We sell kits to people who build countertop prize machines, for bars, small arcades and at home. We need the moving part: a claw crane gantry, complete with claw, that they lift onto two rails and plug in. Think 3,000 a year at a middle price. It's on show behind glass all day, so it has to look bright.

The cabinet has two 8 mm round steel rails running front to back, 276 mm between centres, and 340 mm between its side walls. Loose cables aside, you get 115 mm front to back, 35 mm above the rail centres and 260 mm below them with the claw fully raised. Keep the whole thing under 1.8 kg. The claw must cover at least 155 mm left to right, 180 mm front to back and 300 mm down, at 60 mm/s or better each way. It has to carry a 0.2 kg prize; take a 45 mm ball as the test. Expect a play every 30 seconds for hours, indoors, with about 8 seconds of carrying each time. Operators want to set the grip strength from the controller. If the power goes mid-play, the crane stays where it is and the claw doesn't come down; losing the prize is fine.

The cabinet supplies 24 V DC, 3 A at most, and the gantry is to be rated at 48 W. Everything goes through one 14-way plug (2 x 7, 3 mm pitch), and the controller needs to know when the claw is home, at the front or back, fully up, or has landed. We're a small sheet-metal and turning shop. We can pay for a few small, simple moulds and dies but no large tools, and assembly is by hand with jigs.

The designer's answer:

## What one play asks of the crane

I estimate 0.34 kg for the claw, 0.63 kg for the trolley and 1.6 kg in all. With the prize, the string carries (0.34 + 0.2) × 9.81 = 5.3 N and the rods carry 1.17 × 9.81 = 11.5 N. The hardest case is a snag: the claw catches at full drop and the hoist stalls, 0.6 N m / 6.75 mm = 89 N in the string. A pulley then takes up to 178 N, and its stud's 3 mm riveted tail still has to be worked out for that.

I draw and assemble the gantry upside down, claw on top. Heights therefore count downward in service.

## Filling the space between the rails

The rail groove is 7 mm into each wheel and the wheel stands 2.5 mm off its end plate. The plates therefore measure 2 × (138 − 7 − 2.5) = 257 mm over their outer faces and 254 mm inside. A reach of 155 mm leaves 99 mm for the trolley. Two 32 mm wide gearmotors at 42 mm centres take 74 mm, and the covered trolley takes 79 mm.

Two 6 mm rods join the plates. At mid-span, with the load shared evenly, each sags 5.7 × 254³ / (48 × 206,000 × 63.6) = 0.15 mm. A 4 mm rod would sag 0.75 mm and leave 0.5 mm of wall round its M3 end thread.

| Choice | Taken | Alternative | Why it loses |
|---|---|---|---|
| Trolley motors | upright, side by side | lying end to end | 2 × 77 mm leaves 100 mm of reach |
| Bridge drive | one shaft to both ends | motor at one end | evenly shared drag D, on a 63 mm wheelbase, makes 138/63 = 2.2 D of side force |
| Traverse | tyred wheels on the rods | toothed belt | on a pulley of the same radius, puts the stalled motor's 600/8.24 = 73 N into the end stops, and needs tensioning |
| Holding | worm gears | spur gears | claw and prize turn the spool back with 50 N mm, so it may need a brake |
| Grip | solenoid | worm motor in the claw | stays shut at its last force; duty can't ease the grip afterwards |

## Wheels that grip, then slip

Bearing friction on the bridge is about 15.7 × 0.2 × 3/8.5 = 1.1 N, plus cable drag. Two driven acetal wheels under half the weight would grip with only 7.85 × 0.2 = 1.6 N. An O-ring belt at each end drives the second wheel too, which doubles that to 3.1 N.

The trolley's driven pair carries 4.8 N. Bare acetal in an 80° vee would give 4.8 / sin 40° × 0.2 = 1.5 N, against an estimated 1.7 N of drag. Two O-ring tyres in each driven groove raise the grip to about 3.5 N. They still slip long before the gears suffer at a stop. The covers pass 0.5 mm from the rods, so the trolley can't jump off.

| Axis | Needs | Gearmotor gives at 0.2 N m | Speed at 90 rpm |
|---|---|---|---|
| Bridge, 8.5 mm rolling radius | 1.1 N + cable | 23.5 N; wheels slip near 3.1 N | 80 mm/s |
| Traverse, 8.24 mm | 1.7 N | 24 N; tyres slip near 3.5 N | 78 mm/s |
| Hoist, 9.45 mm on a full spool | 5.3 N | 21 N | 64 mm/s on the bare core |

On the trolley, each shaft runs in its gearbox and a bronze bush. The through shaft runs in two acetal bushes.

## Knowing where the claw is

The string runs from a 12 mm spool core round a pulley on a pivoted arm, over a fixed pulley and out through a brass guide. The claw's weight holds the arm on a pin. When the claw lands, a spring swings the arm 24° and releases the down switch. A tab and a pin sit 0.5 mm from the pulley rims, less than the 1.5 mm string, so slack string stays in its grooves.

The guide has 10 mm of sprung travel. The rising claw pushes it in, the up switch opens after about 2 mm, and the hoist runs down to park 5 mm short of the cover. A broken wire gives the same signal. At the drive end, the trolley's rod keeper presses the home switch.

Front and back switches trip after 1 mm. The plate meets the cabinet's stop 2.8 mm later, with 1.2 mm of plunger travel to spare. The two stop brackets come loose in the kit.

## Closing on 0.2 kg

The coil pulls an 11.88 mm plunger into a conical pole. The plunger carries three prongs at 120°; links tie their knees to a collar on the body. A 12.2 mm stroke turns each prong 47°, from nearly touching to about 75 mm across the tips. A light spring and gravity open the claw.

At 13.3 ohm the coil takes 24/13.3 = 1.8 A, or 43 W, for one second, then 60% duty. The average is (43 + 8 × 14.7)/30 = 5.4 W cold. Whenever a motor starts or runs, the controller must hold the coil to 80% duty at most. A 130 °C fuse lies against the winding. I estimate 8 N hot while carrying, against 7.4 N for the test ball.

## Pieces at 3,000 a year

| Pieces | Material | Process |
|---|---|---|
| End plates 1.5, motor housing 1.0, covers 0.8 mm | stainless steel 430 | laser, brake, mirror polish |
| Main plate, slack arm, keeper, switch bracket 1.5; guide and stop brackets 1.0 mm | stainless steel 430 | laser, brake |
| Guide rods, through shaft | steel C45 | turned, chromed |
| Trolley shafts, plunger, pole piece, coil housing | steel 11SMnPb30 | turned, plated |
| Cap, collar ring, stop ring | aluminium 6061-T6 | turned, chromed |
| Stub axles, studs, pins | steel C10C | turned, riveted in |
| Up guide; disc and sleeve | brass C260; C360 | turned |
| Wheels, spool, pulleys, shaft bushes | acetal | moulded |
| Bobbin | PA6-GF30 | moulded |
| Spider, link collar | zinc | die-cast, drilled, chromed |
| Prongs 3 mm; links 1 mm | steel DC01 | laser; stamped |
| Springs | spring steel | coiled or bent |
| Junction board | FR4 | etched, assembled |

Sheet parts have inside bend radii of one thickness and need no dedicated die. Wheel moulds part along the axis to free the grooves, and the wheels are cored with 1° draft. Only the six links per claw, 18,000 a year, get a stamping die.

Bought: three identical worm gearmotors, five microswitches, belts, tyres, bronze bushes, clips, rivets, screws, connectors and cord.

## Wires that follow the claw

The plug's 14 ways are three motor pairs, the coil pair, five switch lines and a common. A 7.5 mm spring sheath leads to a junction board on the drive plate, and a 6 mm sheath loops on to the trolley. A coiled cord follows the claw. Ferrules behind grommets take the cord's pull. A loop of spare wire lets the motor cover be laid aside.

## Building it claw-up

Main plate first: nuts, studs, bushes, gearmotors, shafts, hoist parts, wheels. The claw is built separately, then string and cord are made fast before the covers close. Next comes the drive end, with the bridge motor still unscrewed behind its 4 mm holes. Shaft and rods go in, the trolley slides on, the idle plate closes the frame, and the motor is screwed fast where the shaft centres it. Wheels and belts go on last. For service, E-clips release the bridge wheels and four screws release the covers.

## Check against the brief

- **Left to right, 155 mm:** met, 175 mm between hard stops.
- **Front to back, 180 mm:** open until the cabinet's stops stand 94 + 180 + 2 × 2.8 = 280 mm apart. Wheel grip against the cable's drag, with 3.1 − 1.1 = 2 N to spare, is to be tested.
- **Drop, 300 mm:** met; two layers of four turns hold about 375 mm.
- **Speed, 60 mm/s:** met at rated motor speed; slowest is 64 mm/s, so the motor's order must guarantee 85 rpm under load.
- **Prize, 0.2 kg:** to be tested; the hot coil has only 8% in hand. If the ball slips, the carrying duty must rise and the heat be worked out again.
- **Play every 30 s:** to be tested; I expect the winding near 75 °C.
- **Grip setting:** met, by coil duty.
- **Room:** met. 304 of 340 mm over the axles, about 105 of 115 mm front to back, from the front limit button to an open prong, 30 of 35 mm above the rail centres, and about 230 of 260 mm below with the claw part open.
- **Mass, 1.8 kg:** 1.6 kg estimated, to be weighed.
- **Supply, 3 A:** met with one motor at a time; the coil at 80% duty plus a starting motor is 1.8 × 0.8 + 0.7 = 2.1 A, or 2.5 A at full duty.
- **Rating, 48 W:** open. It needs the duty limit and one motor at a time; the drive notes still run the full pulse into the lift, and the wiring sheet that must state both isn't in the model yet. A full closing pulse with one motor running would take 43.3 + 4.8 = 48.1 W, and briefly 60 W if the hoist started during the pulse. At 80% duty, the coil and a starting motor take 43.3 × 0.8² + 24 × 0.7 = 44.5 W. That weakens the pull as the lift starts, so closing on a rough heap has to be tested at this duty. The 0.7 A is the gearmotor's assumed starting current and has to be measured.
- **Power cut:** the worms should hold every axis; to be tested with a swinging claw.
- **Signals, plug, looks:** met: five switches, 6 + 2 + 5 + 1 = 14 ways, and polished or plated metal on end plates, covers and claw.
- **Price:** not costed; parts, labour and tools have to be added up before release.
- **Tools:** small, but eight moulded, two cast and one stamped piece need up to eleven. The buyer has to say if that is still a few.

Weak spots still open: the far end of the traverse has no switch, so the tyres slip until the controller times out; the buyer must set that time from 175/78 = 2.2 s. On a rough heap the claw may close only as the lift starts, where 80% duty cuts a hot coil's 9.5 N to about 6.1 N; the pull needed there must be worked out. The junction board passes 2 mm below the rail, so the buyer has to confirm that no rail fixing sits there.

design.py (build123d, millimetres) builds the pieces and their assembly, and ends with product, the parts list, where each made piece names the folder of its shop programs. Its other words: bodies: what moves as one, the first standing still; joins: how the copies of a body hold; joints: a tree, each at 0 in the pose drawn; stops: copies that meet at the end of a range; loops: pins that close a linkage; couples: gears, screws, belts and cables; followers: pushed along until they touch; springs: their two ends; cables: drawn only; order: each copy with the way it comes from, and how far; show: about six seconds of the product at work; stands: false if it is held, hung or bolted down; mounted: what a wall, door or bench holds; part_of: the larger machine; yearly: how many are made in a year; spec: the ratings, loads, sizes and flows of such a product; drives: what moves each axis; tools: tool points with their payload. Part 1 of 3:

FILE: design.py
import math

from build123d import *


# Sheet; every inside bend radius is one thickness
PLATE, SHEET, SKIN = 1.5, 1.0, 0.8
CLEAR_M3, CLEAR_M2 = 3.4, 2.3
DRAFT = 1
SLOPE = math.tan(math.radians(DRAFT))
END_PLAY = 0.2

# Shafts, and DIN 6799 clips as groove, outside, thickness
SHAFT_D, SHAFT_FLAT, FLAT_PLAY = 6, 5.5, 0.15
JOURNAL_D, JOURNAL_FLAT, JOURNAL_BORE = 4.9, 4.5, 5.1  # a round journal of this size passes through a gearmotor's D bore
BIG_CLIP, SMALL_CLIP = (4, 9, 0.7), (3.2, 7, 0.6)
GROOVE_PLAY = 0.05
SHAFT_TIP = 2.3
EDGE_BREAK = 0.3

# Bridge
SPAN, PLATE_W, PLATE_H = 257, 94, 76
END_X = SPAN / 2
INNER_X = END_X - PLATE
ROD_D, ROD_Y, ROD_Z = 6, 32, 65.5
ROD_THREAD, ROD_DRILL = 8, 11
AXLE_Y, AXLE_Z = 31.5, 17.5
IDLE_FLANGE = 17
SPARE_D, SPARE_HOLES = 3, [(-11.5, 46.5), (0, 46.5), (11.5, 46.5), (0, 69)]
HOUSING_W, HOUSING_H, WALL_TOP = 35, 31, 9
HOUSING_TAB_H, HOUSING_TAB_W, HOUSING_SCREW_Y, HOUSING_SCREW_Z = 14, 32, 10, 8.5
CLINCH_D, CLINCH_SHANK, CLINCH_BODY = 4.2, 0.9, (6.3, 1.5)
BUSH_FLANGE = (26, 5.5)
BUSH_SEAT, BUSH_PLAY, BUSH_COLLAR = 10, 0.1, (12, 0.8)
BUSH_CORE = (5.6, 10.8, 3.3)  # radii and depth
WHEEL_GAP = 2.5
WHEEL_D, WHEEL_W, IDLER_BORE = 25, 18.5, 6.2
RAIL_GROOVE_AT, RAIL_GROOVE_R = 7, 4.2  # for the cabinet's 8 mm round rails
BELT_D, BELT_AT, BELT_R = 2.5, 15, 11.4
WHEEL_HUB_R, WHEEL_CORES = 4.6, ((6.6, 9), (8.4, 7))  # radius and depth from each face
WHEEL_X = END_X + WHEEL_GAP
CLIP_X = WHEEL_X + WHEEL_W + END_PLAY
THROUGH_SHOULDER = INNER_X - BUSH_FLANGE[1] - 2 * END_PLAY
DRIVE_FLAT_END, WHEEL_FLAT_START = HOUSING_W - END_X, WHEEL_X - END_PLAY / 2  # the flats stop short of the bushes
MOTOR_HOLE = 4  # the bridge's gearmotor is centred by the through shaft, and screwed fast where that puts it
STUB_TAIL, STUB_HEAD, STUB_SHOULDER = 4, (5.6, 0.9), 10
BRIDGE_TRAVEL = 180  # set by the cabinet

# Worm gearmotor of the 370 size, the same on all three axes
BOX_L, BOX_W, BOX_T, BOX_NOSE, BOX_BOSS = 46, 32, 20, 13.5, 2
BOX_HOLES = [(x, y) for x in (-9, 24) for y in (-9, 9)]
CAN_D, CAN_L, CAN_Z, CAN_TAG_Y, CAN_TAG = 24.4, 31, -13, 8, 3.5
OUTPUT_D, OUTPUT_L, OUTPUT_Z = 10, 21, -23
PILOT_BOSS, PILOT_BORE = 13, 8.06  # a recess in line with the output; on the trolley it sits on the nose of the shaft's bush
MOTOR_RPM, MOTOR_TORQUE, MOTOR_STALL = 90, 0.2, 0.6

# Subminiature microswitch; its tags are common (beside the button), normally open and normally closed
COMMON, OPEN, CLOSED = 1, 0, -1
SWITCH_L, SWITCH_T, SWITCH_BASE, SWITCH_TOP = 20, 6.4, 3, 7
SWITCH_PITCH, BUTTON_X, TAG_PITCH, TAG_L = 9.5, 2.75, 8, 3.5
# Front and back: a sprung overtravel plunger. It trips after 1 mm and stands 3.8 proud of the drive plate's wall,
# so the wall meets the stop bracket after 2.8 mm of run-out, with 1.2 mm of the plunger's travel to spare
BUTTON_D, BUTTON_H, BUTTON_TRAVEL = 4, 7, 5
BUTTON_STEM, BUTTON_NECK = 0.5, (6, 2)
# Home, down and up: a hinge lever, which is bent to set it. It trips at 7 degrees and bottoms at 0; metal stops hold it at LEVER_SET
LEVER_HINGE, LEVER_STRIP, SHORT_LEVER, LONG_LEVER = (8, 8), (0.3, 4), 17, 28
LEVER_FREE, LEVER_SET = 14, 3
LIMIT_Y, LIMIT_Z = 36.8, 41
WINDOW_W, WINDOW_H = 10, 11.5
HOME_Y, HOME_Z, HOME_FOOT, HOME_SHELF, HOME_SCREWS_Y, HOME_SCREW_Z = 15, 60, 14, 13, (9.5, 17), 50.5

# Junction board on the outside of the drive plate
BOARD_L, BOARD_W, BOARD_T, BOARD_CORNER, BOARD_Z, BOARD_HOLE_X, BOARD_HOLE_D = 56, 22, 1.6, 2, 47, 23.5, 3.2
STANDOFF_L = 6
PIN_PITCH, HEADER_W, HEADER_H, PLUG_H = 2, 4.5, 6, 8  # JST PH
HEADERS = {"J1": (14, 0, 7), "J2": (10, 12, -7), "J3": (8, -12, -7)}  # ways and place; J3 is on the back
PLUG_WINDOW = (22, 8)
MAIN_SHEATH, TROLLEY_SHEATH, CLIP_WALL, CLIP_W, CLIP_REACH = 7.5, 6, 1, 7, 5
MAIN_CLIP, TROLLEY_CLIP = (-22, 72), (-4, 65)

# Trolley; x is measured from its middle
TROLLEY_X = -82.5
AXLE_X, TROLLEY_AXLE_Z = 21, 54.5
RUNNER_D, RUNNER_W = 21, 9
VEE_ANGLE, VEE_ROOT, RUNNER_CORE = 40, 7.6, (4.3, 6.1, 7)  # each flank's angle; the rod wedges between them
VEE_APEX = ROD_Z - TROLLEY_AXLE_Z - ROD_D / 2 / math.sin(math.radians(VEE_ANGLE))
# Each driven wheel rides on two O-rings in the bottom of its groove
TYRE_CORD, TYRE_AT, TYRE_SQUEEZE, TYRE_LAND, TYRE_CORE = 1.5, 1.4, 0.15, 7.5, (4.2, 5.6, 7)
TYRE_ANGLE = math.asin(TYRE_AT / ((ROD_D + TYRE_CORD) / 2 - TYRE_SQUEEZE))
TYRE_R = ROD_Z - TROLLEY_AXLE_Z - TYRE_AT / math.tan(TYRE_ANGLE)
ROLLING_R = ROD_Z - TROLLEY_AXLE_Z - ROD_D / 2 * math.cos(TYRE_ANGLE)
RUNNER_IN, RUNNER_OUT = ROD_Y - RUNNER_W / 2, ROD_Y + RUNNER_W / 2
KNURL_D = 5.15  # the knurl rises to about 5.4
MAIN_BACK, MAIN_TOP, MAIN_HALF = 1, 126, 37.9
MAIN_FACE = MAIN_BACK + PLATE
MAIN_FOOT = TROLLEY_AXLE_Z - BOX_NOSE
FLANGE_FOOT, WIRE_NOTCH = 88, (21, 22, 5)
BRONZE_OD, BRONZE_BORE, BRONZE_FLANGE, BRONZE_L, BRONZE_GRIP = 8, 6.05, (12, 1), 3, 0.04  # ISO 3547
SHAFT_CLIPS_Y = (MAIN_BACK + OUTPUT_Z - END_PLAY - BIG_CLIP[2] - GROOVE_PLAY, MAIN_FACE + BRONZE_FLANGE[1] + END_PLAY)
GEAR_FLAT_END, SPOOL_FLAT_START = MAIN_FACE - BRONZE_L - 0.25, SHAFT_CLIPS_Y[1] + BIG_CLIP[2] / 2  # between them the shafts are round for their bushes
COVER_FOOT, COVER_TOP, COVER_FRONT, COVER_BACK = 69, 129, -37.5, 33
SEAM_Y, SEAM_GAP, SEAM_NOTCH, LAP_Y = 3, 0.4, (7, 1.2), -12
CORNER_RELIEF, CORNER_GAP, CORNER_TAPER = 0.8, 0.2, 8
COVER_SCREW_Y, COVER_SCREWS_Z = -7, (94, 115)
GROMMET_AT, GROMMET = (-26.5, 84.5), (TROLLEY_SHEATH, 9.5, 13)  # bore, panel hole, outside
CORD_D, COIL_D, COIL_TURNS = 3.5, 15, 42
CORD_AT, CORD_GROMMET = (-21.5, -23), (CORD_D, 5, 7)
GROMMET_LIP, FERRULE_D, FERRULE_L = 1.5, 6.5, 2
HOME_END = -INNER_X - (TROLLEY_X - MAIN_HALF - 2 * SKIN)
FAR_END = INNER_X - (TROLLEY_X + MAIN_HALF + 2 * SKIN)
KEEPER_X, KEEPER_FOOT, KEEPER_Z, KEEPER_H, KEEPER_KNEE, KEEPER_TIP = -22, 17, 61, 7, 26, 35.5
KEEPER_SCREWS_X = (-14.5, -8.5)

# Hoist, under the far cover
STRING_D, STRING_X, STRING_Y, DROP = 1.5, -2.5, 10, 300
SPOOL_D, SPOOL_CORE, SPOOL_DRUM, SPOOL_FLANGE, SPOOL_HUB = 21, 12, 7, 1.2, 9
SPOOL_FROM, SPOOL_TO, SPOOL_ANCHOR, WOUND_D = 4.7, RUNNER_IN - END_PLAY, (7.4, 2), 17.4
PULLEY_D, PULLEY_ROOT, PULLEY_W, PULLEY_BORE = 14, 10, 5, 4.2
PULLEY_PITCH = (PULLEY_ROOT + STRING_D) / 2
PULLEY_Y = STRING_Y - PULLEY_W / 2
FIXED_PULLEY = (STRING_X + PULLEY_PITCH, 57)
STUD_TAIL, STUD_HEAD, STUD_SHOULDER, STUD_D, STUD_TIP = 3, (4.4, 0.8), 6, 4, 1.7
ARM_PIVOT, ARM_Y, ARM_L, ARM_ANGLE, ARM_SWING = (0, 74), 5.2, 25, 26, 24
ARM_END_R, ARM_TAIL, ARM_TAIL_R, ARM_BORE = 4.5, (-18, 5.5), 3, 4.1
TAB_ANGLE, TAB_H, STOP_PINS_AT = 80, 7.5, (20, 13)
PIN_D, STOP_PIN_L, GUARD_PIN_L, GUARD_GAP = 5, 4.5, 10.5, 0.5
SPRING_WIRE, SPRING_R, SPRING_LEG, SPRING_PITCH, SPRING_HOOK, SPRING_HOLE = 0.5, 3.6, 7, 0.55, 0.8, 1.2
SPRING_SWEEP, SPRING_PRELOAD = 3 * 360, 90
GUIDE_D, GUIDE_BORE, GUIDE_FLANGE, GUIDE_COLLAR, GUIDE_SPIGOT = 6, 2.5, (14, 1.5), (7.5, 2.5), 5
# With the claw away the guide stands out of the cover, and its flange holds the up switch pressed. The rising claw lifts the flange off
# the lever, which trips after 2 mm; the hoist runs down against the spring and parks well short of the cover
GUIDE_TRAVEL, PARKED = 10, 5
DISC_D, DISC_T, DISC_SINK, DISC_NOTCH = 12, 2.5, 0.5, 14
YOKE_Z, YOKE_H, YOKE_W, YOKE_REACH, YOKE_BORE, YOKE_SCREW_X, YOKE_BASE = 106, 13.5, 12, 13.5, 6.2, 9.5, 27
GUIDE_Z = YOKE_Z - GUIDE_TRAVEL - GUIDE_COLLAR[1] - GUIDE_FLANGE[1]
GUIDE_SPRING = dict(wire=0.5, outer=8, active_coils=7, free_length=23, fitted_length=COVER_TOP - DISC_T - YOKE_Z - YOKE_H)
TERMINAL_AT, TERMINAL_W, TERMINAL_T, TERMINAL_POLE = (23.5, 113), 15, 6.5, 4.5
UP_SWITCH_X, DOWN_SWITCH_X = -26.5, -24.5

# Claw; z is measured from the face of its neck
CLAW_TURN, CAP_TURN, PRONGS = 95, 265, 3
NECK_D, NECK_H, CAP_D, CAP_H, CAP_SCREW_Z = 21, 8, 33, 17.5, 14
NECK_GROOVES, NECK_GROOVE = (2.2, 4.9), (0.9, 0.6)  # width and depth
CAP_SCREW, CAP_SINK = (3, 6, 5.5), 5.8  # thread, length, head
CAP_BORE, CAP_FLOOR, KNOT_D, KNOT_FLOOR, STRING_HOLE, CORD_SLOT, RELIEF_WALL = 30, 10.5, 7, 5, 2, 5, 6.1
BODY_D, BODY_TOP = 32, 66
BODY_BORE, BODY_END, SPIGOT_PLAY = 28, 6, 0.1
BODY_FOOT = CAP_FLOOR + END_PLAY
COLLAR_RING_D, STOP_RING_D, RING_H, RING_BORE, RINGS_Z = 40, 42, 6, 32.1, (28.5, 46)
COLLAR_D, COLLAR_BORE, COLLAR_BOSS = 35, 32.3, (6, 19.5)
POLE_D, POLE_DISC, POLE_DISC_Z, POLE_SKIRT, POLE_TOP, POLE_WELL = 13.6, (27.9, 2), 18, 22, 43, (5.5, 20)
POLE_MOUTH, CONE_SLOPE = 12.6, math.tan(math.radians(15))  # pole and plunger are conical, for an even pull over the stroke
MAGNET_WIRE, WINDING_TURNS, COIL_OHMS = 0.355, 1170, 13.3  # 13 layers of 90, which leave 0.4 mm for tape
LEAD_R, LEAD_HOLE, LEAD_BUSH, LEAD_BORE, LEAD_GROOVE = 9.2, 3, 2.9, 1.3, 2.2
FUSE_D, FUSE_L, FUSE_X = 2.1, 6.5, 1.5
BOBBIN_D, BOBBIN_BORE, BOBBIN_TUBE, BOBBIN_FOOT, BOBBIN_FLANGE, WINDING_D = 27.6, 13.7, 15.9, 3.2, 1.5, 26.8
BOBBIN_Z = POLE_DISC_Z + POLE_DISC[1]
BOBBIN_L = BODY_TOP - BODY_END - BOBBIN_Z - END_PLAY
SLEEVE_FLANGE, SLEEVE_BORE, SLEEVE_L, SLEEVE_GRIP = (15, 0.7), 12, 22, 0.04
BUMPER_D, BUMPER_BORE, BUMPER_H, WASHER = 14, 11.5, 5, (4.3, 15, 0.8)
BUMPER_Z = BODY_TOP + SLEEVE_FLANGE[1]
PLUNGER_D, PLUNGER_FOOT, PLUNGER_TAIL, PLUNGER_THREAD, PLUNGER_DRILL = 11.88, 31, (4, 7), 8, 11.5
PLUNGER_TOP = BUMPER_Z + BUMPER_H
PLUNGER_SPRING = dict(wire=0.3, outer=5, active_coils=22, free_length=36, fitted_length=PLUNGER_FOOT - POLE_WELL[1])
SPIDER_HUB, SPIDER_H, SPIDER_R, SPIDER_APOTHEM, FORK_W, FORK_SLOT = 5, 11, 17, 7.5, 8.4, 3.3
SLOT_FROM, CHEEK_FROM, RECESS_RIM, RECESS_R, SPIDER_GRIP = 5.5, 8.5, 2, 2.5, 6
SPIDER_TOP = PLUNGER_TOP + WASHER[2] + SPIDER_HUB
SPIDER_SCREW, SPIDER_BORE = (4, 12, 8), 4.3  # thread, length, head
RIVET_D, RIVET_HEAD, RIVET_HOLLOW, RIVET_HOLE = 2, (3.5, 1.2), (1.4, 1.6), 2.1
PIVOT_D, PIVOT_HOLE = 3, 3.1  # each rivet clamps a spacer, on which the joint turns
PIVOT_R, PIVOT_Z, LEVER, LUG_R, LINK_L = 12, 71.5, 16.5, 25, 29
LINK_W, LINK_END, LINK_CORNER, LINK_GAP = 7, 3.3, 2, 3.4
PRONG_T, LEVER_W, LUG_H = 3, 5.5, 6
ARC_CENTRE, ARC_R, ARC_SWEEP, ARC_WIDTHS, HEEL_R = (-25, 2), 46.5, 71.5, (4.2, 3.4, 2.5), 4
KNEE_R = PIVOT_R + LEVER
LINK_LEAN = math.degrees(math.asin((KNEE_R - LUG_R) / LINK_L))
LUG_Z = PIVOT_Z - LINK_L * math.cos(math.radians(LINK_LEAN))

# Two nested stop brackets for the cabinet, tied together, and the harness plug
STOP_L, STOP_FLANGE, STOP_RAMP, STOP_ANGLE, STOP_HOLE, STOP_PITCH = 36, 10, 13, 25, 2.8, 12
STOP_AT, STOP_TURN = (80.5, -72), 139
PLUG_SIZE, PLUG_AT, PLUG_TURN, PLUG_PITCH = (22, 8.5, 12), (95, -48), -25, 3  # 2 x 7 ways
TIE_D = 1.6
WIRE_D = 1.0

BASE = (Align.CENTER, Align.CENTER, Align.MIN)
X, Y, Z = Vector(1, 0, 0), Vector(0, 1, 0), Vector(0, 0, 1)


def polar(radius, angle, centre=(0, 0)):
    return (centre[0] + radius * math.cos(math.radians(angle)), centre[1] + radius * math.sin(math.radians(angle)))


def place(origin, z_dir, x_dir=None):
    """A piece's origin at a point, with its z (and x) along the given directions."""
    z_dir = Vector(z_dir)
    return Location(Plane(origin=origin, z_dir=z_dir, x_dir=x_dir or (X if abs(z_dir.Z) > 0.9 else Z)))


def outline(points, plane=Plane.XY):
    """A closed outline on a plane; a third number rounds that corner."""
    with BuildSketch(plane) as sketch:
        with BuildLine():
            Polyline([p[:2] for p in points], close=True)
        make_face()
        for x, y, radius in [p for p in points if len(p) == 3]:
            fillet(sketch.vertices().sort_by_distance((x, y, 0))[0], radius)
    return sketch.sketch


def bent(middle, thickness, plane):
    """The section of a bent strip, from the corners of its middle line."""
    points = [Vector(*p) for p in middle]
    ways = [(b - a).normalized() for a, b in zip(points, points[1:])]
    sides = {1: [], -1: []}
    for point, before, after in zip(points, [ways[0], *ways], [*ways, ways[-1]]):
        mitre = Z.cross(before + after) / (1 + before.dot(after))
        turn = before.cross(after).Z
        for side, corners in sides.items():
            corner = point + mitre * side * thickness / 2
            radius = [thickness * (1 if turn * side > 0 else 2)] if abs(turn) > 0.01 else []
            corners.append((corner.X, corner.Y, *radius))
    return outline(sides[-1] + sides[1][::-1], plane)


def lathe_section(points):
    """Half the section of a round piece, as radius and height."""
    return outline(points, Plane.XZ)


def d_bore(oversize, plane=Plane.XY, diameter=SHAFT_D, across=SHAFT_FLAT):
    """The bore for a shaft with its flat toward +x."""
    with BuildSketch(plane) as sketch:
        Circle((diameter + oversize) / 2)
        split(bisect_by=Plane.YZ.offset(across - diameter / 2 + oversize / 2), keep=Keep.BOTTOM)
    return sketch.sketch


def discs(plane, diameter, places):
    """Circles on a plane, for holes."""
    with BuildSketch(plane) as sketch:
        with Locations(*places):
            Circle(diameter / 2)
    return sketch.sketch


def core_out(inner, outer, face, depth):
    """The section of a drafted ring pocket in a moulded wheel."""
    lean = abs(depth) * SLOPE
    return lathe_section([(inner, face), (outer, face), (outer - lean, face + depth, 0.5), (inner + lean, face + depth, 0.5)])


def clip_groove(clip, at, shaft):
    """The section of an E-clip's groove, from a height upward."""
    top = at + clip[2] + GROOVE_PLAY
    return lathe_section([(clip[0] / 2, at), (shaft, at), (shaft, top), (clip[0] / 2, top)])


def bar_section(diameter, start, end):
    r, c = diameter / 2, EDGE_BREAK
    return lathe_section([(0, start), (r - c, start), (r, start + c), (r, end - c), (r - c, end), (0, end)])


def flat_section(start, end, diameter=SHAFT_D, across=SHAFT_FLAT):
    """What a flat takes off a shaft, on its +x side."""
    x = across - diameter / 2
    return outline([(x, start), (diameter, start), (diameter, end), (x, end)], Plane.XZ)


def set_height(reach):
    """How far a switch's lever, as set, stands from the line of its screws, at some reach from its hinge."""
    return LEVER_HINGE[1] + LEVER_STRIP[0] / 2 + reach * math.sin(math.radians(LEVER_SET))


# Places that several pieces share
FRONT_SWITCH = place((-INNER_X, -LIMIT_Y, LIMIT_Z - BUTTON_X), X, Z)
BACK_SWITCH = place((-INNER_X, LIMIT_Y, LIMIT_Z + BUTTON_X), X, -Z)
HOME_X = TROLLEY_X + KEEPER_X + HOME_END - set_height(SHORT_LEVER)
HOME_SWITCH = place((HOME_X, HOME_Y, HOME_Z), Z, -Y)
TAIL_X, TAIL_TOP = ARM_PIVOT[0] + ARM_TAIL[0], ARM_PIVOT[1] + ARM_TAIL[1] + ARM_TAIL_R
UP_SEAT = place((TROLLEY_X + UP_SWITCH_X, MAIN_FACE, YOKE_Z - GUIDE_COLLAR[1] + set_height(LONG_LEVER)), Y, X)
DOWN_SEAT = place((TROLLEY_X + DOWN_SWITCH_X, MAIN_FACE, TAIL_TOP + set_height(TAIL_X - DOWN_SWITCH_X + LEVER_HINGE[0])), Y, X)
UP_SWITCH, DOWN_SWITCH = (seat * Pos(0, 0, SWITCH_T) * Rot(0, 180, 0) for seat in (UP_SEAT, DOWN_SEAT))  # turned over, with their levers toward the string
BRIDGE_MOTOR = place((-END_X + HOUSING_W - SHEET, AXLE_Y, AXLE_Z), X, -Y)
TRAVERSE_MOTOR, HOIST_MOTOR = (place((TROLLEY_X + side * AXLE_X, MAIN_BACK, TROLLEY_AXLE_Z), Y, Z) for side in (-1, 1))
BOARD = place((-INNER_X - STANDOFF_L, 0, BOARD_Z), -X, -Y)
MAIN_CLIP_AT = place((-END_X, *MAIN_CLIP), -X, Y)
TROLLEY_CLIP_AT = place((-END_X, *TROLLEY_CLIP), -X, -Z)
ARM_PULLEY = polar(ARM_L, ARM_ANGLE, ARM_PIVOT)
STOP_PINS = [polar(ARM_END_R + PIN_D / 2, angle + side * 90, polar(reach, angle, ARM_PIVOT)) for reach, angle, side in zip(STOP_PINS_AT, (ARM_ANGLE, ARM_ANGLE + ARM_SWING), (-1, 1))]
GUARD_PIN = (FIXED_PULLEY[0], FIXED_PULLEY[1] - (PULLEY_D + PIN_D) / 2 - GUARD_GAP)
YOKE_SCREWS = [(STRING_X + side * YOKE_SCREW_X, YOKE_Z + YOKE_H / 2) for side in (-1, 1)]
KEEPER_SCREWS = [(x, KEEPER_Z + KEEPER_H / 2) for x in KEEPER_SCREWS_X]
SPRING_REACH, SPRING_SPREAD = math.hypot(SPRING_R, SPRING_LEG), math.degrees(math.atan2(SPRING_LEG, SPRING_R))
SPRING_TURN = ARM_ANGLE + SPRING_SPREAD
SPRING_SLACK = math.degrees((SPRING_HOLE - SPRING_WIRE) / 2 / SPRING_REACH)  # each tip bears on one side of its hole
SPRING_HOLES = [polar(SPRING_REACH, SPRING_TURN + side * (SPRING_SPREAD + SPRING_SLACK)) for side in (1, -1)]


def spot(location, *point):
    """Where a point of a placed piece lies."""
    return (location * Pos(*point)).position


def way_in(location, direction):
    """Where a direction of a placed piece points."""
    return spot(location, *direction) - location.position


def switch_screws(switch):
    return [switch * Pos(side * SWITCH_PITCH / 2, 0, SWITCH_T) for side in (-1, 1)]


def clip_screw(clip, sheath):
    return clip * Pos(0, sheath / 2 + CLIP_REACH, 2 * CLIP_WALL)


def motor_screws(motor, sheet):
    return [motor * Pos(x, y, sheet) for x, y in BOX_HOLES]


def seen_along_x(locations):
    return [(p.position.Y, p.position.Z) for p in locations]


def on_main_plate(locations):
    return [(p.position.X - TROLLEY_X, p.position.Z) for p in locations]


HOME_SCREWS = [(y, HOME_SCREW_Z) for y in HOME_SCREWS_Y]
CLIP_SCREWS = [clip_screw(MAIN_CLIP_AT, MAIN_SHEATH), clip_screw(TROLLEY_CLIP_AT, TROLLEY_SHEATH)]
HOUSING_SCREWS = [(side * HOUSING_SCREW_Y, HOUSING_SCREW_Z) for side in (-1, 1)]
STANDOFFS = [(side * BOARD_HOLE_X, BOARD_Z) for side in (-1, 1)]
ROD_ENDS = [(side * ROD_Y, ROD_Z) for side in (-1, 1)]


# ---------------------------------------------------------------- Bridge

def end_plate_holes():
    """The holes that both end plates have: rods, shaft bush and stub axle."""
    return [discs(Plane.YZ, CLEAR_M3, ROD_ENDS), discs(Plane.YZ, BUSH_SEAT, [(AXLE_Y, AXLE_Z)]), discs(Plane.YZ, STUB_TAIL, [(-AXLE_Y, AXLE_Z)])]


def make_idle_plate():
    with BuildPart() as plate:
        extrude(bent([(-PLATE / 2, PLATE_H), (-PLATE / 2, PLATE / 2), (IDLE_FLANGE, PLATE / 2)], PLATE, Plane.XZ), PLATE_W / 2, both=True)
        fillet(plate.edges().filter_by(Axis.X).group_by(Axis.Z)[-1] + plate.edges().filter_by(Axis.Z).group_by(Axis.X)[-1], 1)
        for holes in (*end_plate_holes(), discs(Plane.YZ, SPARE_D, SPARE_HOLES)):
            extrude(holes, PLATE, both=True, mode=Mode.SUBTRACT)
    return plate.part


def make_drive_plate():
    wall = (PLATE_W - PLATE) / 2
    with BuildPart() as plate:
        extrude(bent([(HOUSING_W, -wall), (PLATE / 2, -wall), (PLATE / 2, wall), (HOUSING_W, wall)], PLATE, Plane.XY), PLATE_H, dir=Z)
        side = [(-1, 0), (HOUSING_W, 0, 1.5), (HOUSING_W, HOUSING_H, 3), (WALL_TOP, PLATE_H, 2), (-1, PLATE_H)]
        extrude(outline(side, Plane.XZ), PLATE_W, both=True, mode=Mode.INTERSECT)
        # Windows for the front and back buttons run right through the bends
        with Locations(*[(0, way * (PLATE_W / 2 - PLATE), LIMIT_Z) for way in (-1, 1)]):
            Box(2 * WINDOW_W, 2 * PLATE, WINDOW_H, mode=Mode.SUBTRACT)
        with BuildSketch(Plane.YZ):
            with Locations((-HEADERS["J3"][1], BOARD_Z + HEADERS["J3"][2])):
                RectangleRounded(*PLUG_WINDOW, 1.5)
        extrude(amount=PLATE, mode=Mode.SUBTRACT)
        clinched = STANDOFFS + HOME_SCREWS + seen_along_x(CLIP_SCREWS)
        tapped_m2 = seen_along_x(switch_screws(FRONT_SWITCH) + switch_screws(BACK_SWITCH))
        for holes in (*end_plate_holes(), discs(Plane.YZ, CLEAR_M3, HOUSING_SCREWS), discs(Plane.YZ, CLINCH_D, clinched), discs(Plane.YZ, 2, tapped_m2)):
            extrude(holes, PLATE, both=True, mode=Mode.SUBTRACT)
    return plate.part


def make_motor_housing():
    tab, wall, half = PLATE + SHEET / 2, HOUSING_W - SHEET / 2, PLATE_W / 2 - PLATE - CORNER_GAP
    with BuildPart() as housing:
        extrude(bent([(tab, HOUSING_TAB_H), (tab, SHEET / 2), (wall, SHEET / 2), (wall, HOUSING_H)], SHEET, Plane.XZ), half, both=True)
        with Locations(*[(0, side * (HOUSING_TAB_W + PLATE_W) / 2, 0) for side in (-1, 1)]):
            Box(2 * (PLATE + 2 * SHEET), PLATE_W, HOUSING_H, align=BASE, mode=Mode.SUBTRACT)
        fillet(housing.edges().filter_by(Axis.X).filter_by(lambda edge: edge.center().Z > HOUSING_TAB_H - 1), 1)
        extrude(discs(Plane.YZ.offset(tab), CLINCH_D, HOUSING_SCREWS), SHEET, both=True, mode=Mode.SUBTRACT)
        extrude(discs(Plane.YZ.offset(wall), MOTOR_HOLE, seen_along_x(motor_screws(BRIDGE_MOTOR, SHEET))), SHEET, both=True, mode=Mode.SUBTRACT)
        extrude(discs(Plane.YZ.offset(wall), SHAFT_D + 2, [(AXLE_Y, AXLE_Z)]), SHEET, both=True, mode=Mode.SUBTRACT)
    return housing.part


def make_switch_bracket():
    with BuildPart() as bracket:
        extrude(bent([(PLATE / 2, -HOME_FOOT), (PLATE / 2, -PLATE / 2), (HOME_SHELF, -PLATE / 2)], PLATE, Plane.XZ), SWITCH_L / 2, both=True)
        fillet(bracket.edges().filter_by(Axis.X).group_by(Axis.Z)[0] + bracket.edges().filter_by(Axis.Z).group_by(Axis.X)[-1], 1.5)
        extrude(discs(Plane.YZ, CLEAR_M3, [(y - HOME_Y, z - HOME_Z) for y, z in HOME_SCREWS]), PLATE, mode=Mode.SUBTRACT)
        extrude(discs(Plane.XY, 2, [(HOME_X + INNER_X, side * SWITCH_PITCH / 2) for side in (-1, 1)]), -PLATE, mode=Mode.SUBTRACT)
    return bracket.part


def make_guide_rod():
    with BuildPart() as rod:
        revolve(bar_section(ROD_D, -INNER_X, INNER_X), Axis.Z)
        for side in (-1, 1):
            hole = [(0, 0), (1.5, 0), (1.5, ROD_THREAD), (1.25, ROD_THREAD), (1.25, ROD_DRILL), (0, ROD_DRILL + 0.75)]
            revolve(lathe_section([(r, side * (INNER_X - depth)) for r, depth in hole]), Axis.Z, mode=Mode.SUBTRACT)
    return rod.part


def make_through_shaft():
    """Each end is turned down to a round journal for its bush; the flats for gearmotor and wheels lie to either side."""
    end = CLIP_X + SHAFT_TIP
    with BuildPart() as shaft:
        revolve(bar_section(JOURNAL_D, -end, end), Axis.Z)
        revolve(bar_section(SHAFT_D, -THROUGH_SHOULDER, THROUGH_SHOULDER), Axis.Z)
        for at in (-CLIP_X - BIG_CLIP[2] - GROOVE_PLAY, CLIP_X):
            revolve(clip_groove(BIG_CLIP, at, SHAFT_D), Axis.Z, mode=Mode.SUBTRACT)
        extrude(flat_section(-THROUGH_SHOULDER, DRIVE_FLAT_END), SHAFT_D, both=True, mode=Mode.SUBTRACT)
        for start, stop in ((-end, -WHEEL_FLAT_START), (WHEEL_FLAT_START, end)):
            extrude(flat_section(start, stop, JOURNAL_D, JOURNAL_FLAT), SHAFT_D, both=True, mode=Mode.SUBTRACT)
    return shaft.part


def make_shaft_bush(staked=True):
    """The rim of its nose is hot-staked into a collar behind the plate."""
    (flange, thick), (collar, high), seat, end = BUSH_FLANGE, BUSH_COLLAR, (BUSH_SEAT - BUSH_PLAY) / 2, PLATE + WHEEL_GAP - END_PLAY
    left = math.sqrt((seat**2 * (end - PLATE) - (collar / 2) ** 2 * high) / (end - PLATE - high))
    nose = [(seat, PLATE), (collar / 2, PLATE), (collar / 2, PLATE + high), (left, PLATE + high), (left, end)] if staked else [(seat, end - EDGE_BREAK), (seat - EDGE_BREAK, end)]
    with BuildPart() as bush:
        revolve(lathe_section([(JOURNAL_BORE / 2, -thick), (flange / 2 - thick * SLOPE, -thick, 0.8), (flange / 2, 0), (seat, 0), *nose, (JOURNAL_BORE / 2, end)]), Axis.Z)
        revolve(core_out(*BUSH_CORE[:2], 0, -BUSH_CORE[2]), Axis.Z, mode=Mode.SUBTRACT)
    return bush.part


def riveted_tail(tail, head):
    """The section of a tail that is riveted into 1.5 mm sheet, whose face is z = 0."""
    return [(0, -PLATE - head[1]), (tail / 2, -PLATE - head[1]), (head[0] / 2, -PLATE - 0.3), (head[0] / 2, -PLATE), (tail / 2, -PLATE), (tail / 2, 0)]


def stud(tail, head, shoulder_d, shoulder_l, journal_d, journal_l, clip, tip):
    """A riveted axle with a groove for its clip."""
    top, r = shoulder_l + journal_l + tip, journal_d / 2
    with BuildPart() as axle:
        revolve(lathe_section([*riveted_tail(tail, head), (shoulder_d / 2, 0), (shoulder_d / 2, shoulder_l), (r, shoulder_l), (r, top - EDGE_BREAK), (r - EDGE_BREAK, top), (0, top)]), Axis.Z)
        revolve(clip_groove(clip, shoulder_l + journal_l, journal_d), Axis.Z, mode=Mode.SUBTRACT)
    return axle.part


STUB_AXLE = (STUB_TAIL, STUB_HEAD, STUB_SHOULDER, WHEEL_GAP - END_PLAY, SHAFT_D, WHEEL_W + 2 * END_PLAY, BIG_CLIP, SHAFT_TIP)


def make_stub_axle():
    return stud(*STUB_AXLE)


def bridge_wheel(bore):
    """A wheel with a groove for the cabinet's rail and one for the O-ring belt."""
    rim = WHEEL_D / 2
    with BuildPart() as wheel:
        revolve(lathe_section([(0, 0), (rim, 0, 0.6), (rim, WHEEL_W, 0.6), (0, WHEEL_W)]), Axis.Z)
        revolve(discs(Plane.XZ, 2 * RAIL_GROOVE_R, [(rim + 0.2, RAIL_GROOVE_AT)]), Axis.Z, mode=Mode.SUBTRACT)
        with BuildSketch(Plane.XZ) as groove:
            with BuildLine():
                r = BELT_D / 2 + 0.1
                seat = CenterArc((BELT_R + 0.1, BELT_AT), r, 105, 150)
                Polyline(seat @ 1, (rim + 1, BELT_AT - r - 0.6), (rim + 1, BELT_AT + r + 0.6), seat @ 0)
            make_face()
        revolve(axis=Axis.Z, mode=Mode.SUBTRACT)
        for (outer, depth), face, way in zip(WHEEL_CORES, (0, WHEEL_W), (1, -1)):
            revolve(core_out(WHEEL_HUB_R, outer, face, way * depth), Axis.Z, mode=Mode.SUBTRACT)
        extrude(bore, WHEEL_W, mode=Mode.SUBTRACT)
    return wheel.part


def make_bridge_drive_wheel():
    return bridge_wheel(d_bore(FLAT_PLAY, Plane.XY, JOURNAL_D, JOURNAL_FLAT))


def make_bridge_idler_wheel():
    return bridge_wheel(discs(Plane.XY, IDLER_BORE, [(0, 0)]))


def make_junction_board():
    with BuildPart() as board:
        with BuildSketch():
            RectangleRounded(BOARD_L, BOARD_W, BOARD_CORNER)
            with GridLocations(2 * BOARD_HOLE_X, 0, 2, 1):
                Circle(BOARD_HOLE_D / 2, mode=Mode.SUBTRACT)
        extrude(amount=BOARD_T)
    return board.part


STOP_RUN, STOP_RISE = polar(STOP_RAMP, STOP_ANGLE)
STOP_HOLE_X = (STOP_RUN + STOP_FLANGE) / 2 + 0.5


def make_stop_bracket():
    low, high, knee = SHEET / 2, SHEET / 2 + STOP_RISE, STOP_RUN / 2
    with BuildPart() as bracket:
        extrude(bent([(-knee - STOP_FLANGE, low), (-knee, low), (knee, high), (knee + STOP_FLANGE, high)], SHEET, Plane.XZ), STOP_L / 2, both=True)
        fillet(bracket.edges().filter_by(Axis.Z), 2.5)
        with Locations((STOP_HOLE_X, 0, high)), GridLocations(0, STOP_PITCH, 1, 3):
            Hole(STOP_HOLE / 2)
    return bracket.part


# ---------------------------------------------------------------- Trolley

def make_main_plate():
    side, y = MAIN_HALF - PLATE / 2, MAIN_BACK + PLATE / 2
    notch_x, notch_w, notch_h = WIRE_NOTCH
    shafts = [(way * AXLE_X, TROLLEY_AXLE_Z) for way in (-1, 1)]
    tapped_m2 = [*on_main_plate(switch_screws(UP_SEAT) + switch_screws(DOWN_SEAT)), *KEEPER_SCREWS, TERMINAL_AT]
    spring_hole = (ARM_PIVOT[0] + SPRING_HOLES[0][0], ARM_PIVOT[1] + SPRING_HOLES[0][1])
    with BuildPart() as plate:
        extrude(bent([(-side, LAP_Y), (-side, y), (side, y), (side, LAP_Y)], PLATE, Plane.XY.offset(FLANGE_FOOT)), MAIN_TOP - FLANGE_FOOT, dir=Z)
        fillet(plate.edges().filter_by(Axis.X).group_by(Axis.Y)[0], 2)
        half = MAIN_HALF - 2 * PLATE
        extrude(outline([(-half, MAIN_FOOT, 3), (half, MAIN_FOOT, 3), (half, FLANGE_FOOT), (-half, FLANGE_FOOT)], Plane.XZ.offset(-MAIN_BACK)), PLATE, dir=Y)
        with BuildSketch(Plane.XZ):
            with Locations((-notch_x, MAIN_TOP), (notch_x, MAIN_TOP)):
                RectangleRounded(notch_w, 2 * notch_h, 2)
        extrude(amount=-MAIN_FACE, mode=Mode.SUBTRACT)
        for diameter, places in ((BRONZE_OD, shafts), (CLEAR_M3, on_main_plate(motor_screws(TRAVERSE_MOTOR, PLATE) + motor_screws(HOIST_MOTOR, PLATE))),
                                 (STUD_TAIL, [FIXED_PULLEY, ARM_PIVOT, *STOP_PINS, GUARD_PIN]), (CLINCH_D, YOKE_SCREWS), (2, tapped_m2), (SPRING_HOLE, [spring_hole])):
            extrude(discs(Plane.XZ, diameter, places), -MAIN_FACE, mode=Mode.SUBTRACT)
        extrude(discs(Plane.YZ, CLINCH_D, [(COVER_SCREW_Y, z) for z in COVER_SCREWS_Z]), MAIN_HALF, both=True, mode=Mode.SUBTRACT)
    return plate.part


def cover(inside, face, side_end, top_end):
    """A face with two sides and a top folded from it; inside is half its clear width, the rest are places along y."""
    way = math.copysign(1, top_end - face)
    side, skin, flat = inside + SKIN / 2, face + way * SKIN / 2, face + way * 2 * SKIN
    side_top, top_half, full = COVER_TOP - 2 * SKIN - CORNER_RELIEF, inside - SKIN - CORNER_RELIEF, flat + way * CORNER_TAPER
    with BuildPart() as shell:
        extrude(bent([(-side, side_end), (-side, skin), (side, skin), (side, side_end)], SKIN, Plane.XY.offset(COVER_FOOT)), side_top - COVER_FOOT, dir=Z)
        fillet(shell.edges().group_by(Axis.Z)[0].group_by(Axis.Y)[-1 if way > 0 else 0], 1)
        extrude(bent([(skin, COVER_FOOT), (skin, COVER_TOP - SKIN / 2), (top_end, COVER_TOP - SKIN / 2)], SKIN, Plane.YZ), top_half, both=True)
        for hand in (-1, 1):
            extrude(outline([(flat, side_top), (side_end, side_top), (side_end, COVER_TOP, 1), (flat + way * 2 * SKIN, COVER_TOP, 1)], Plane.YZ.offset(hand * side)), SKIN / 2, both=True)
            edge = hand * (inside - CORNER_GAP)
            extrude(outline([(hand * top_half, flat), (edge, full), (edge, top_end), (hand * top_half, top_end)], Plane.XY.offset(COVER_TOP)), SKIN, dir=-Z)
        extrude(discs(Plane.YZ, CLEAR_M3, [(COVER_SCREW_Y, z) for z in COVER_SCREWS_Z]), 2 * inside, both=True, mode=Mode.SUBTRACT)
    return shell.part


def make_motor_cover():
    seam = SEAM_Y - SEAM_GAP / 2
    with BuildPart() as shell:
        add(cover(MAIN_HALF, COVER_FRONT, seam, seam))
        extrude(discs(Plane.XZ.offset(-COVER_FRONT), GROMMET[1], [GROMMET_AT]), SKIN, both=True, mode=Mode.SUBTRACT)
        extrude(discs(Plane.XY.offset(COVER_TOP), CORD_GROMMET[1], [CORD_AT]), -SKIN, mode=Mode.SUBTRACT)
        with Locations((MAIN_HALF - CORNER_GAP, seam, COVER_TOP)):
            Box(*SEAM_NOTCH, SKIN, align=Align.MAX, mode=Mode.SUBTRACT)
    return shell.part


def make_hoist_cover():
    with BuildPart() as shell:
        add(cover(MAIN_HALF + SKIN, COVER_BACK, LAP_Y, SEAM_Y + SEAM_GAP / 2))
        with BuildSketch(Plane.XY.offset(COVER_TOP)):
            with Locations((STRING_X, STRING_Y - DISC_NOTCH / 2)):
                SlotCenterToCenter(DISC_NOTCH, DISC_NOTCH, rotation=90)
        extrude(amount=-SKIN, mode=Mode.SUBTRACT)
        with BuildSketch(Plane.XZ.offset(-COVER_BACK)):
            with Locations((KEEPER_X + PLATE / 2, COVER_FOOT)):
                SlotCenterToCenter(2 * KEEPER_H, 3 * SHEET, rotation=90)
        extrude(amount=SKIN, mode=Mode.SUBTRACT)
    return shell.part


def make_rod_keeper():
    """Its web reaches over the back rod and strikes the home switch."""
    top, lift = KEEPER_Z + KEEPER_H, COVER_FOOT - KEEPER_Z
    with BuildPart() as keeper:
        extrude(bent([(KEEPER_FOOT, PLATE / 2), (PLATE / 2, PLATE / 2), (PLATE / 2, 3 * PLATE)], PLATE, Plane.XY.offset(KEEPER_Z)), KEEPER_H, dir=Z)
        knee, tip = KEEPER_KNEE - MAIN_FACE, KEEPER_TIP - MAIN_FACE
        web = [(3 * PLATE, KEEPER_Z), (knee, KEEPER_Z, 1), (knee, COVER_FOOT, 1), (tip, COVER_FOOT, 1), (tip, COVER_FOOT + KEEPER_H, 1), (knee - lift, COVER_FOOT + KEEPER_H, 2), (knee - lift, top, 1), (3 * PLATE, top)]
        extrude(outline(web, Plane.YZ), PLATE, dir=X)
        extrude(discs(Plane.XZ, CLEAR_M2, [(x - KEEPER_X, z) for x, z in KEEPER_SCREWS]), -PLATE, mode=Mode.SUBTRACT)
    return keeper.part


def make_traverse_shaft():
    """A wheel is pressed onto each knurled end, up to the shoulder. The flat ends behind the gearmotor."""
    with BuildPart() as shaft:
        revolve(bar_section(KNURL_D, -RUNNER_OUT, RUNNER_OUT), Axis.Z)
        Cylinder(SHAFT_D / 2, 2 * RUNNER_IN)
        for at in SHAFT_CLIPS_Y:
            revolve(clip_groove(BIG_CLIP, at, SHAFT_D), Axis.Z, mode=Mode.SUBTRACT)
        extrude(flat_section(-RUNNER_OUT, GEAR_FLAT_END), SHAFT_D, both=True, mode=Mode.SUBTRACT)
    return shaft.part


HOIST_SHOULDER, HOIST_CLIP = RUNNER_IN - END_PLAY, RUNNER_OUT + END_PLAY


def make_hoist_shaft():
    """One flat takes the gearmotor and one the spool; between them it is round for its bush."""
    end = HOIST_CLIP + SHAFT_TIP
    with BuildPart() as shaft:
        revolve(bar_section(JOURNAL_D, -end, end), Axis.Z)
        revolve(bar_section(SHAFT_D, -HOIST_SHOULDER, HOIST_SHOULDER), Axis.Z)
        for at in (-HOIST_CLIP - BIG_CLIP[2] - GROOVE_PLAY, *SHAFT_CLIPS_Y, HOIST_CLIP):
            revolve(clip_groove(BIG_CLIP, at, SHAFT_D), Axis.Z, mode=Mode.SUBTRACT)
        for start, stop in ((-end, GEAR_FLAT_END), (SPOOL_FLAT_START, end)):
            extrude(flat_section(start, stop), SHAFT_D, both=True, mode=Mode.SUBTRACT)
    return shaft.part


def vee_half_width(radius):
    return (radius - VEE_APEX) * math.tan(math.radians(VEE_ANGLE))


def runner(groove, core):
    """A wheel for the 6 mm rod, cored from its inner face; groove is the section of its bottom."""
    rim, bore, middle = RUNNER_D / 2, JOURNAL_BORE / 2, RUNNER_W / 2
    mouth = vee_half_width(rim)
    with BuildPart() as wheel:
        revolve(lathe_section([(bore, 0), (rim, 0, 0.4), (rim, middle - mouth), *groove, (rim, middle + mouth), (rim, RUNNER_W, 0.4), (bore, RUNNER_W)]), Axis.Z)
        revolve(core_out(*core[:2], 0, core[2]), Axis.Z, mode=Mode.SUBTRACT)
    return wheel.part


def make_trolley_wheel():
    """A vee wheel that idles on a journal."""
    return runner([(VEE_ROOT, RUNNER_W / 2 + side * vee_half_width(VEE_ROOT), 0.8) for side in (-1, 1)], RUNNER_CORE)


TYRE_SEATS = [(TYRE_R, RUNNER_W / 2 + side * TYRE_AT) for side in (-1, 1)]


def make_trolley_drive_wheel():
    """It is tight on a knurl and has a seat for each tyre; its flanks stay clear of the rod."""
    with BuildPart() as wheel:
        add(runner([(TYRE_LAND, RUNNER_W / 2 + side * (TYRE_AT + 0.4 * TYRE_CORD)) for side in (-1, 1)], TYRE_CORE))
        for seat in TYRE_SEATS:
            with BuildSketch(Plane.XZ):
                with Locations(seat):
                    SlotCenterPoint((TYRE_CORD / 2, 0), (0, 0), TYRE_CORD)
            revolve(axis=Axis.Z, mode=Mode.SUBTRACT)
    return wheel.part


def make_spool():
    """z = 0 is the middle of the drum; the long hub spaces the idler wheel."""
    rim, core, hub, half = SPOOL_D / 2, SPOOL_CORE / 2, SPOOL_HUB / 2, SPOOL_DRUM / 2
    start, end, face, flare = SPOOL_FROM - STRING_Y, SPOOL_TO - STRING_Y, half + SPOOL_FLANGE, 0.2
    with BuildPart() as spool:
        revolve(lathe_section([(0, start), (hub, start), (hub, -face), (rim, -face), (rim, -half - flare), (core, -half), (core, half), (rim, half + flare), (rim, face),
                               (hub + 0.25, face), (hub, end), (0, end)]), Axis.Z)
        extrude(d_bore(FLAT_PLAY, Plane.XY.offset(start)), end - start, mode=Mode.SUBTRACT)
        extrude(discs(Plane.XY, SPOOL_ANCHOR[1], [(SPOOL_ANCHOR[0], 0)]), face, mode=Mode.SUBTRACT)
    return spool.part


def make_pulley():
    rim, root, bore, middle = PULLEY_D / 2, PULLEY_ROOT / 2, PULLEY_BORE / 2, PULLEY_W / 2
    with BuildPart() as pulley:
        revolve(lathe_section([(bore, 0), (rim, 0), (rim, 0.9), (root, middle - 0.9, 0.8), (root, middle + 0.9, 0.8), (rim, PULLEY_W - 0.9), (rim, PULLEY_W), (bore, PULLEY_W)]), Axis.Z)
    return pulley.part


FIXED_STUD = (STUD_TAIL, STUD_HEAD, STUD_SHOULDER, PULLEY_Y - END_PLAY - MAIN_FACE, STUD_D, PULLEY_W + 2 * END_PLAY, SMALL_CLIP, STUD_TIP)
ARM_STUD = (STUD_TAIL, STUD_HEAD, STUD_SHOULDER, PULLEY_Y - END_PLAY - ARM_Y - PLATE, STUD_D, PULLEY_W + 2 * END_PLAY, SMALL_CLIP, STUD_TIP)
PIVOT_STUD = (STUD_TAIL, STUD_HEAD, STUD_SHOULDER, ARM_Y - END_PLAY / 2 - MAIN_FACE, STUD_D, PLATE + END_PLAY, SMALL_CLIP, STUD_TIP)


def make_pulley_stud():
    return stud(*FIXED_STUD)


def make_arm_stud():
    return stud(*ARM_STUD)


def make_pivot_stud():
    return stud(*PIVOT_STUD)


STOP_STUD, GUARD_STUD = ((STUD_TAIL, STUD_HEAD, PIN_D, length) for length in (STOP_PIN_L, GUARD_PIN_L))


def riveted_pin(tail, head, diameter, length):
    r = diameter / 2
    with BuildPart() as pin:
        revolve(lathe_section([*riveted_tail(tail, head), (r, 0), (r, length - EDGE_BREAK), (r - EDGE_BREAK, length), (0, length)]), Axis.Z)
    return pin.part


def make_stop_pin():
    return riveted_pin(*STOP_STUD)


def make_guard_pin():
    return riveted_pin(*GUARD_STUD)


def make_slack_arm():
    """The pulley is on its long end; its tail holds the down switch pressed while the string is taut.
    A tab is bent across the pulley's rim, closer than the string is thick, and keeps a slack string in the groove."""
    end, tab = polar(ARM_L, ARM_ANGLE), PULLEY_D / 2 + GUARD_GAP + PLATE / 2
    with BuildPart() as arm:
        with BuildSketch():
            SlotCenterPoint(polar(ARM_L / 2, ARM_ANGLE), end, 2 * ARM_END_R)
            SlotCenterPoint((ARM_TAIL[0] / 2, ARM_TAIL[1] / 2), ARM_TAIL, 2 * ARM_TAIL_R)
        extrude(amount=PLATE)
        upright = Plane(Pos(*end) * Rot(0, 0, TAB_ANGLE) * Plane.XZ.location)
        extrude(bent([(0, PLATE / 2), (tab, PLATE / 2), (tab, -TAB_H)], PLATE, upright), ARM_END_R, both=True)
        fillet(arm.edges().group_by(Axis.Z)[0].sort_by(SortBy.LENGTH)[:2], 1)
        for diameter, centre in ((ARM_BORE, (0, 0)), (STUD_TAIL, end), (SPRING_HOLE, SPRING_HOLES[1])):
            extrude(discs(Plane.XY, diameter, [centre]), PLATE, mode=Mode.SUBTRACT)
    return arm.part


SPRING_RISE = SPRING_PITCH * SPRING_SWEEP / 360
SPRING_TIP = 1.2

def make_arm_spring():
    """Three turns round the pivot stud; one tip stands in the main plate, the other in the arm."""
    with BuildPart() as spring:
        with BuildLine(mode=Mode.PRIVATE) as plate_leg:
            FilletPolyline((SPRING_R, SPRING_LEG, SPRING_HOOK + SPRING_TIP), (SPRING_R, SPRING_LEG, 0), (SPRING_R, 0, 0), radius=SPRING_HOOK)
        with BuildLine(mode=Mode.PRIVATE) as arm_leg:
            FilletPolyline((SPRING_R, 0, -SPRING_RISE), (SPRING_R, -SPRING_LEG, -SPRING_RISE), (SPRING_R, -SPRING_LEG, -SPRING_RISE - SPRING_HOOK - SPRING_TIP), radius=SPRING_HOOK)
        for leg in (plate_leg.wire(), arm_leg.wire()):
            sweep(discs(Plane(leg @ 0, z_dir=leg % 0), SPRING_WIRE, [(0, 0)]), leg)
        with BuildSketch(Plane.XZ):
            with Locations((SPRING_R, -SPRING_RISE / 2)):
                RectangleRounded(SPRING_WIRE + 0.04, SPRING_RISE + SPRING_WIRE + 0.04, SPRING_WIRE / 2)
        revolve(axis=Axis.Z)
    return spring.part


def make_guide_bracket():
    low, high = SHEET / 2, YOKE_H - SHEET / 2
    with BuildPart() as bracket:
        extrude(bent([(YOKE_REACH, low), (SHEET / 2, low), (SHEET / 2, high), (YOKE_REACH, high)], SHEET, Plane.YZ), YOKE_W / 2, both=True)
        fillet(bracket.edges().filter_by(Axis.Z).group_by(Axis.Y)[-1], 3)
        with BuildSketch(Plane.XZ):
            with Locations((0, YOKE_H / 2)):
                RectangleRounded(YOKE_BASE, YOKE_H - 5 * SHEET, 2)
                with GridLocations(2 * YOKE_SCREW_X, 0, 2, 1):
                    Circle(CLEAR_M3 / 2, mode=Mode.SUBTRACT)
        extrude(amount=-SHEET)
        extrude(discs(Plane.XY, YOKE_BORE, [(0, STRING_Y - MAIN_FACE)]), YOKE_H, mode=Mode.SUBTRACT)
    return bracket.part


GUIDE_L = COVER_TOP - GUIDE_Z


def make_up_guide(flared=True):
    """Its end is flared into the disc's countersink, which also rounds the string's way out."""
    (flange, thick), r, bore, spigot, c = GUIDE_FLANGE, GUIDE_D / 2, GUIDE_BORE / 2, GUIDE_SPIGOT / 2, EDGE_BREAK
    collar, shoulder, bell = GUIDE_COLLAR[0] / 2, thick + GUIDE_COLLAR[1], 0.7
    end = [(spigot, GUIDE_L - DISC_SINK), (spigot + DISC_SINK, GUIDE_L), (bore + bell, GUIDE_L), (bore, GUIDE_L - bell)] if flared else [(spigot, GUIDE_L + 0.1), (bore, GUIDE_L + 0.1)]
    with BuildPart() as guide:
        revolve(lathe_section([(bore, c), (bore + c, 0), (flange / 2, 0), (flange / 2, thick), (collar, thick), (collar, shoulder), (r, shoulder),
                               (r, GUIDE_L - DISC_T), (spigot, GUIDE_L - DISC_T), *end]), Axis.Z)
    return guide.part


def make_guide_disc():
    r, bore, c = DISC_D / 2, GUIDE_SPIGOT / 2, EDGE_BREAK
    with BuildPart() as disc:
        revolve(lathe_section([(bore, 0), (r, 0), (r, DISC_T - c), (r - c, DISC_T), (bore + DISC_SINK, DISC_T), (bore, DISC_T - DISC_SINK)]), Axis.Z)
    return disc.part


def tube(outer, bore, length):
    with BuildPart() as piece:
        Cylinder(outer / 2, length, align=BASE)
        Hole(bore / 2)
    return piece.part


def coil_spring(wire, outer, fitted_length, **_):
    return tube(outer, outer - 2 * wire, fitted_length)


def make_guide_spring():
    return coil_spring(**GUIDE_SPRING)


# ---------------------------------------------------------------- Claw

def radial_holes(diameter, height, angles):
    """Circles on the axis that face outward, for cross holes."""
    return [discs(Plane((0, 0, height), z_dir=(*polar(1, angle), 0)), diameter, [(0, 0)]) for angle in angles]


THIRDS = [k * 360 / PRONGS for k in range(PRONGS)]


def cord_slot(way):
    """A slot for the cord on the -x side, open toward one rim. Cap and housing are slotted from opposite sides and close round the grommet."""
    with BuildSketch(Plane.YZ) as slot:
        SlotCenterPoint((0, CAP_SCREW_Z + way * CORD_SLOT), (0, CAP_SCREW_Z), CORD_SLOT)
    return slot.sketch


def make_cap():
    neck, r, c, (wide, deep) = NECK_D / 2, CAP_D / 2, 0.5, NECK_GROOVE
    with BuildPart() as cap:
        revolve(lathe_section([(STRING_HOLE / 2 + c, 0), (neck - c, 0), (neck, c), (neck, NECK_H), (r - c, NECK_H), (r, NECK_H + c), (r, CAP_H - EDGE_BREAK), (r - EDGE_BREAK, CAP_H),
                               (CAP_BORE / 2, CAP_H), (CAP_BORE / 2, CAP_FLOOR), (KNOT_D / 2, CAP_FLOOR), (KNOT_D / 2, KNOT_FLOOR), (STRING_HOLE / 2, KNOT_FLOOR), (STRING_HOLE / 2, c)]), Axis.Z)
        for z in NECK_GROOVES:
            revolve(lathe_section([(neck - deep, z), (r, z), (r, z + wide), (neck - deep, z + wide)]), Axis.Z, mode=Mode.SUBTRACT)
        with Locations(*[Rot(0, 0, angle) * place((r, 0, CAP_SCREW_Z), X) for angle in THIRDS]):
            CounterSinkHole(CLEAR_M3 / 2, CAP_SINK / 2, r - neck, 90)
        extrude(cord_slot(1), CAP_D, dir=-X, mode=Mode.SUBTRACT)
    return cap.part


def make_coil_housing():
    r, spigot, bore, c = BODY_D / 2, (CAP_BORE - SPIGOT_PLAY) / 2, BODY_BORE / 2, EDGE_BREAK
    with BuildPart() as housing:
        revolve(lathe_section([(bore, BODY_FOOT), (spigot - c, BODY_FOOT), (spigot, BODY_FOOT + c), (spigot, CAP_H), (r - c, CAP_H), (r, CAP_H + c), (r, BODY_TOP - c), (r - c, BODY_TOP),
                               (POLE_D / 2, BODY_TOP), (POLE_D / 2, BODY_TOP - BODY_END), (bore, BODY_TOP - BODY_END)]), Axis.Z)
        for hole in radial_holes(CLEAR_M3, CAP_SCREW_Z, THIRDS):
            extrude(hole, BODY_D, mode=Mode.SUBTRACT)
        extrude(cord_slot(-1), BODY_D, dir=-X, mode=Mode.SUBTRACT)
    return housing.part


def set_ring(diameter):
    r, bore, c = diameter / 2, RING_BORE / 2, EDGE_BREAK
    with BuildPart() as ring:
        revolve(lathe_section([(bore + c, 0), (r, 0), (r, RING_H), (bore + c, RING_H), (bore, RING_H - c), (bore, c)]), Axis.Z)
        extrude(radial_holes(3, RING_H / 2, [0])[0], diameter, mode=Mode.SUBTRACT)
    return ring.part


def make_collar_ring():
    return set_ring(COLLAR_RING_D)


def make_stop_ring():
    """The links meet it when the claw is open, well before they come in line with the prongs' levers."""
    return set_ring(STOP_RING_D)


COLLAR_SCREW_TURN = 60


def make_link_collar(drilled=True):
    """z = 0 is the height of the pivots, and the parting of the die. It is cast without its cross holes."""
    low, high, r, bore = RINGS_Z[0] + RING_H - LUG_Z, RINGS_Z[1] - LUG_Z, COLLAR_D / 2, COLLAR_BORE / 2
    with BuildPart() as collar:
        for angle in THIRDS:
            with BuildSketch(Plane.XZ.rotated((0, 0, angle))):
                SlotCenterPoint((LUG_R / 2 + 5, 0), (LUG_R, 0), LUG_H)
            extrude(amount=PRONG_T / 2, both=True)
        extrude(radial_holes(COLLAR_BOSS[0], 0, [COLLAR_SCREW_TURN])[0], COLLAR_BOSS[1])
        revolve(lathe_section([(0, low), (r + low * SLOPE, low), (r, 0), (r - high * SLOPE, high), (0, high)]), Axis.Z)
        revolve(lathe_section([(0, low), (bore - low * SLOPE, low), (bore, 0), (bore + high * SLOPE, high), (0, high)]), Axis.Z, mode=Mode.SUBTRACT)
        if drilled:
            extrude(radial_holes(3, 0, [COLLAR_SCREW_TURN])[0], COLLAR_D, mode=Mode.SUBTRACT)
            for angle in THIRDS:
                extrude(discs(Plane.XZ.rotated((0, 0, angle)), PIVOT_HOLE, [(LUG_R, 0)]), PRONG_T, both=True, mode=Mode.SUBTRACT)
    return collar.part


LEADS = [(0, side * LEAD_R) for side in (1, -1)]
POLE_CONE = POLE_TOP - (POLE_MOUTH - POLE_WELL[0]) / 2 / CONE_SLOPE
PLUNGER_CONE = (PLUNGER_D - POLE_WELL[0]) / 2 / CONE_SLOPE
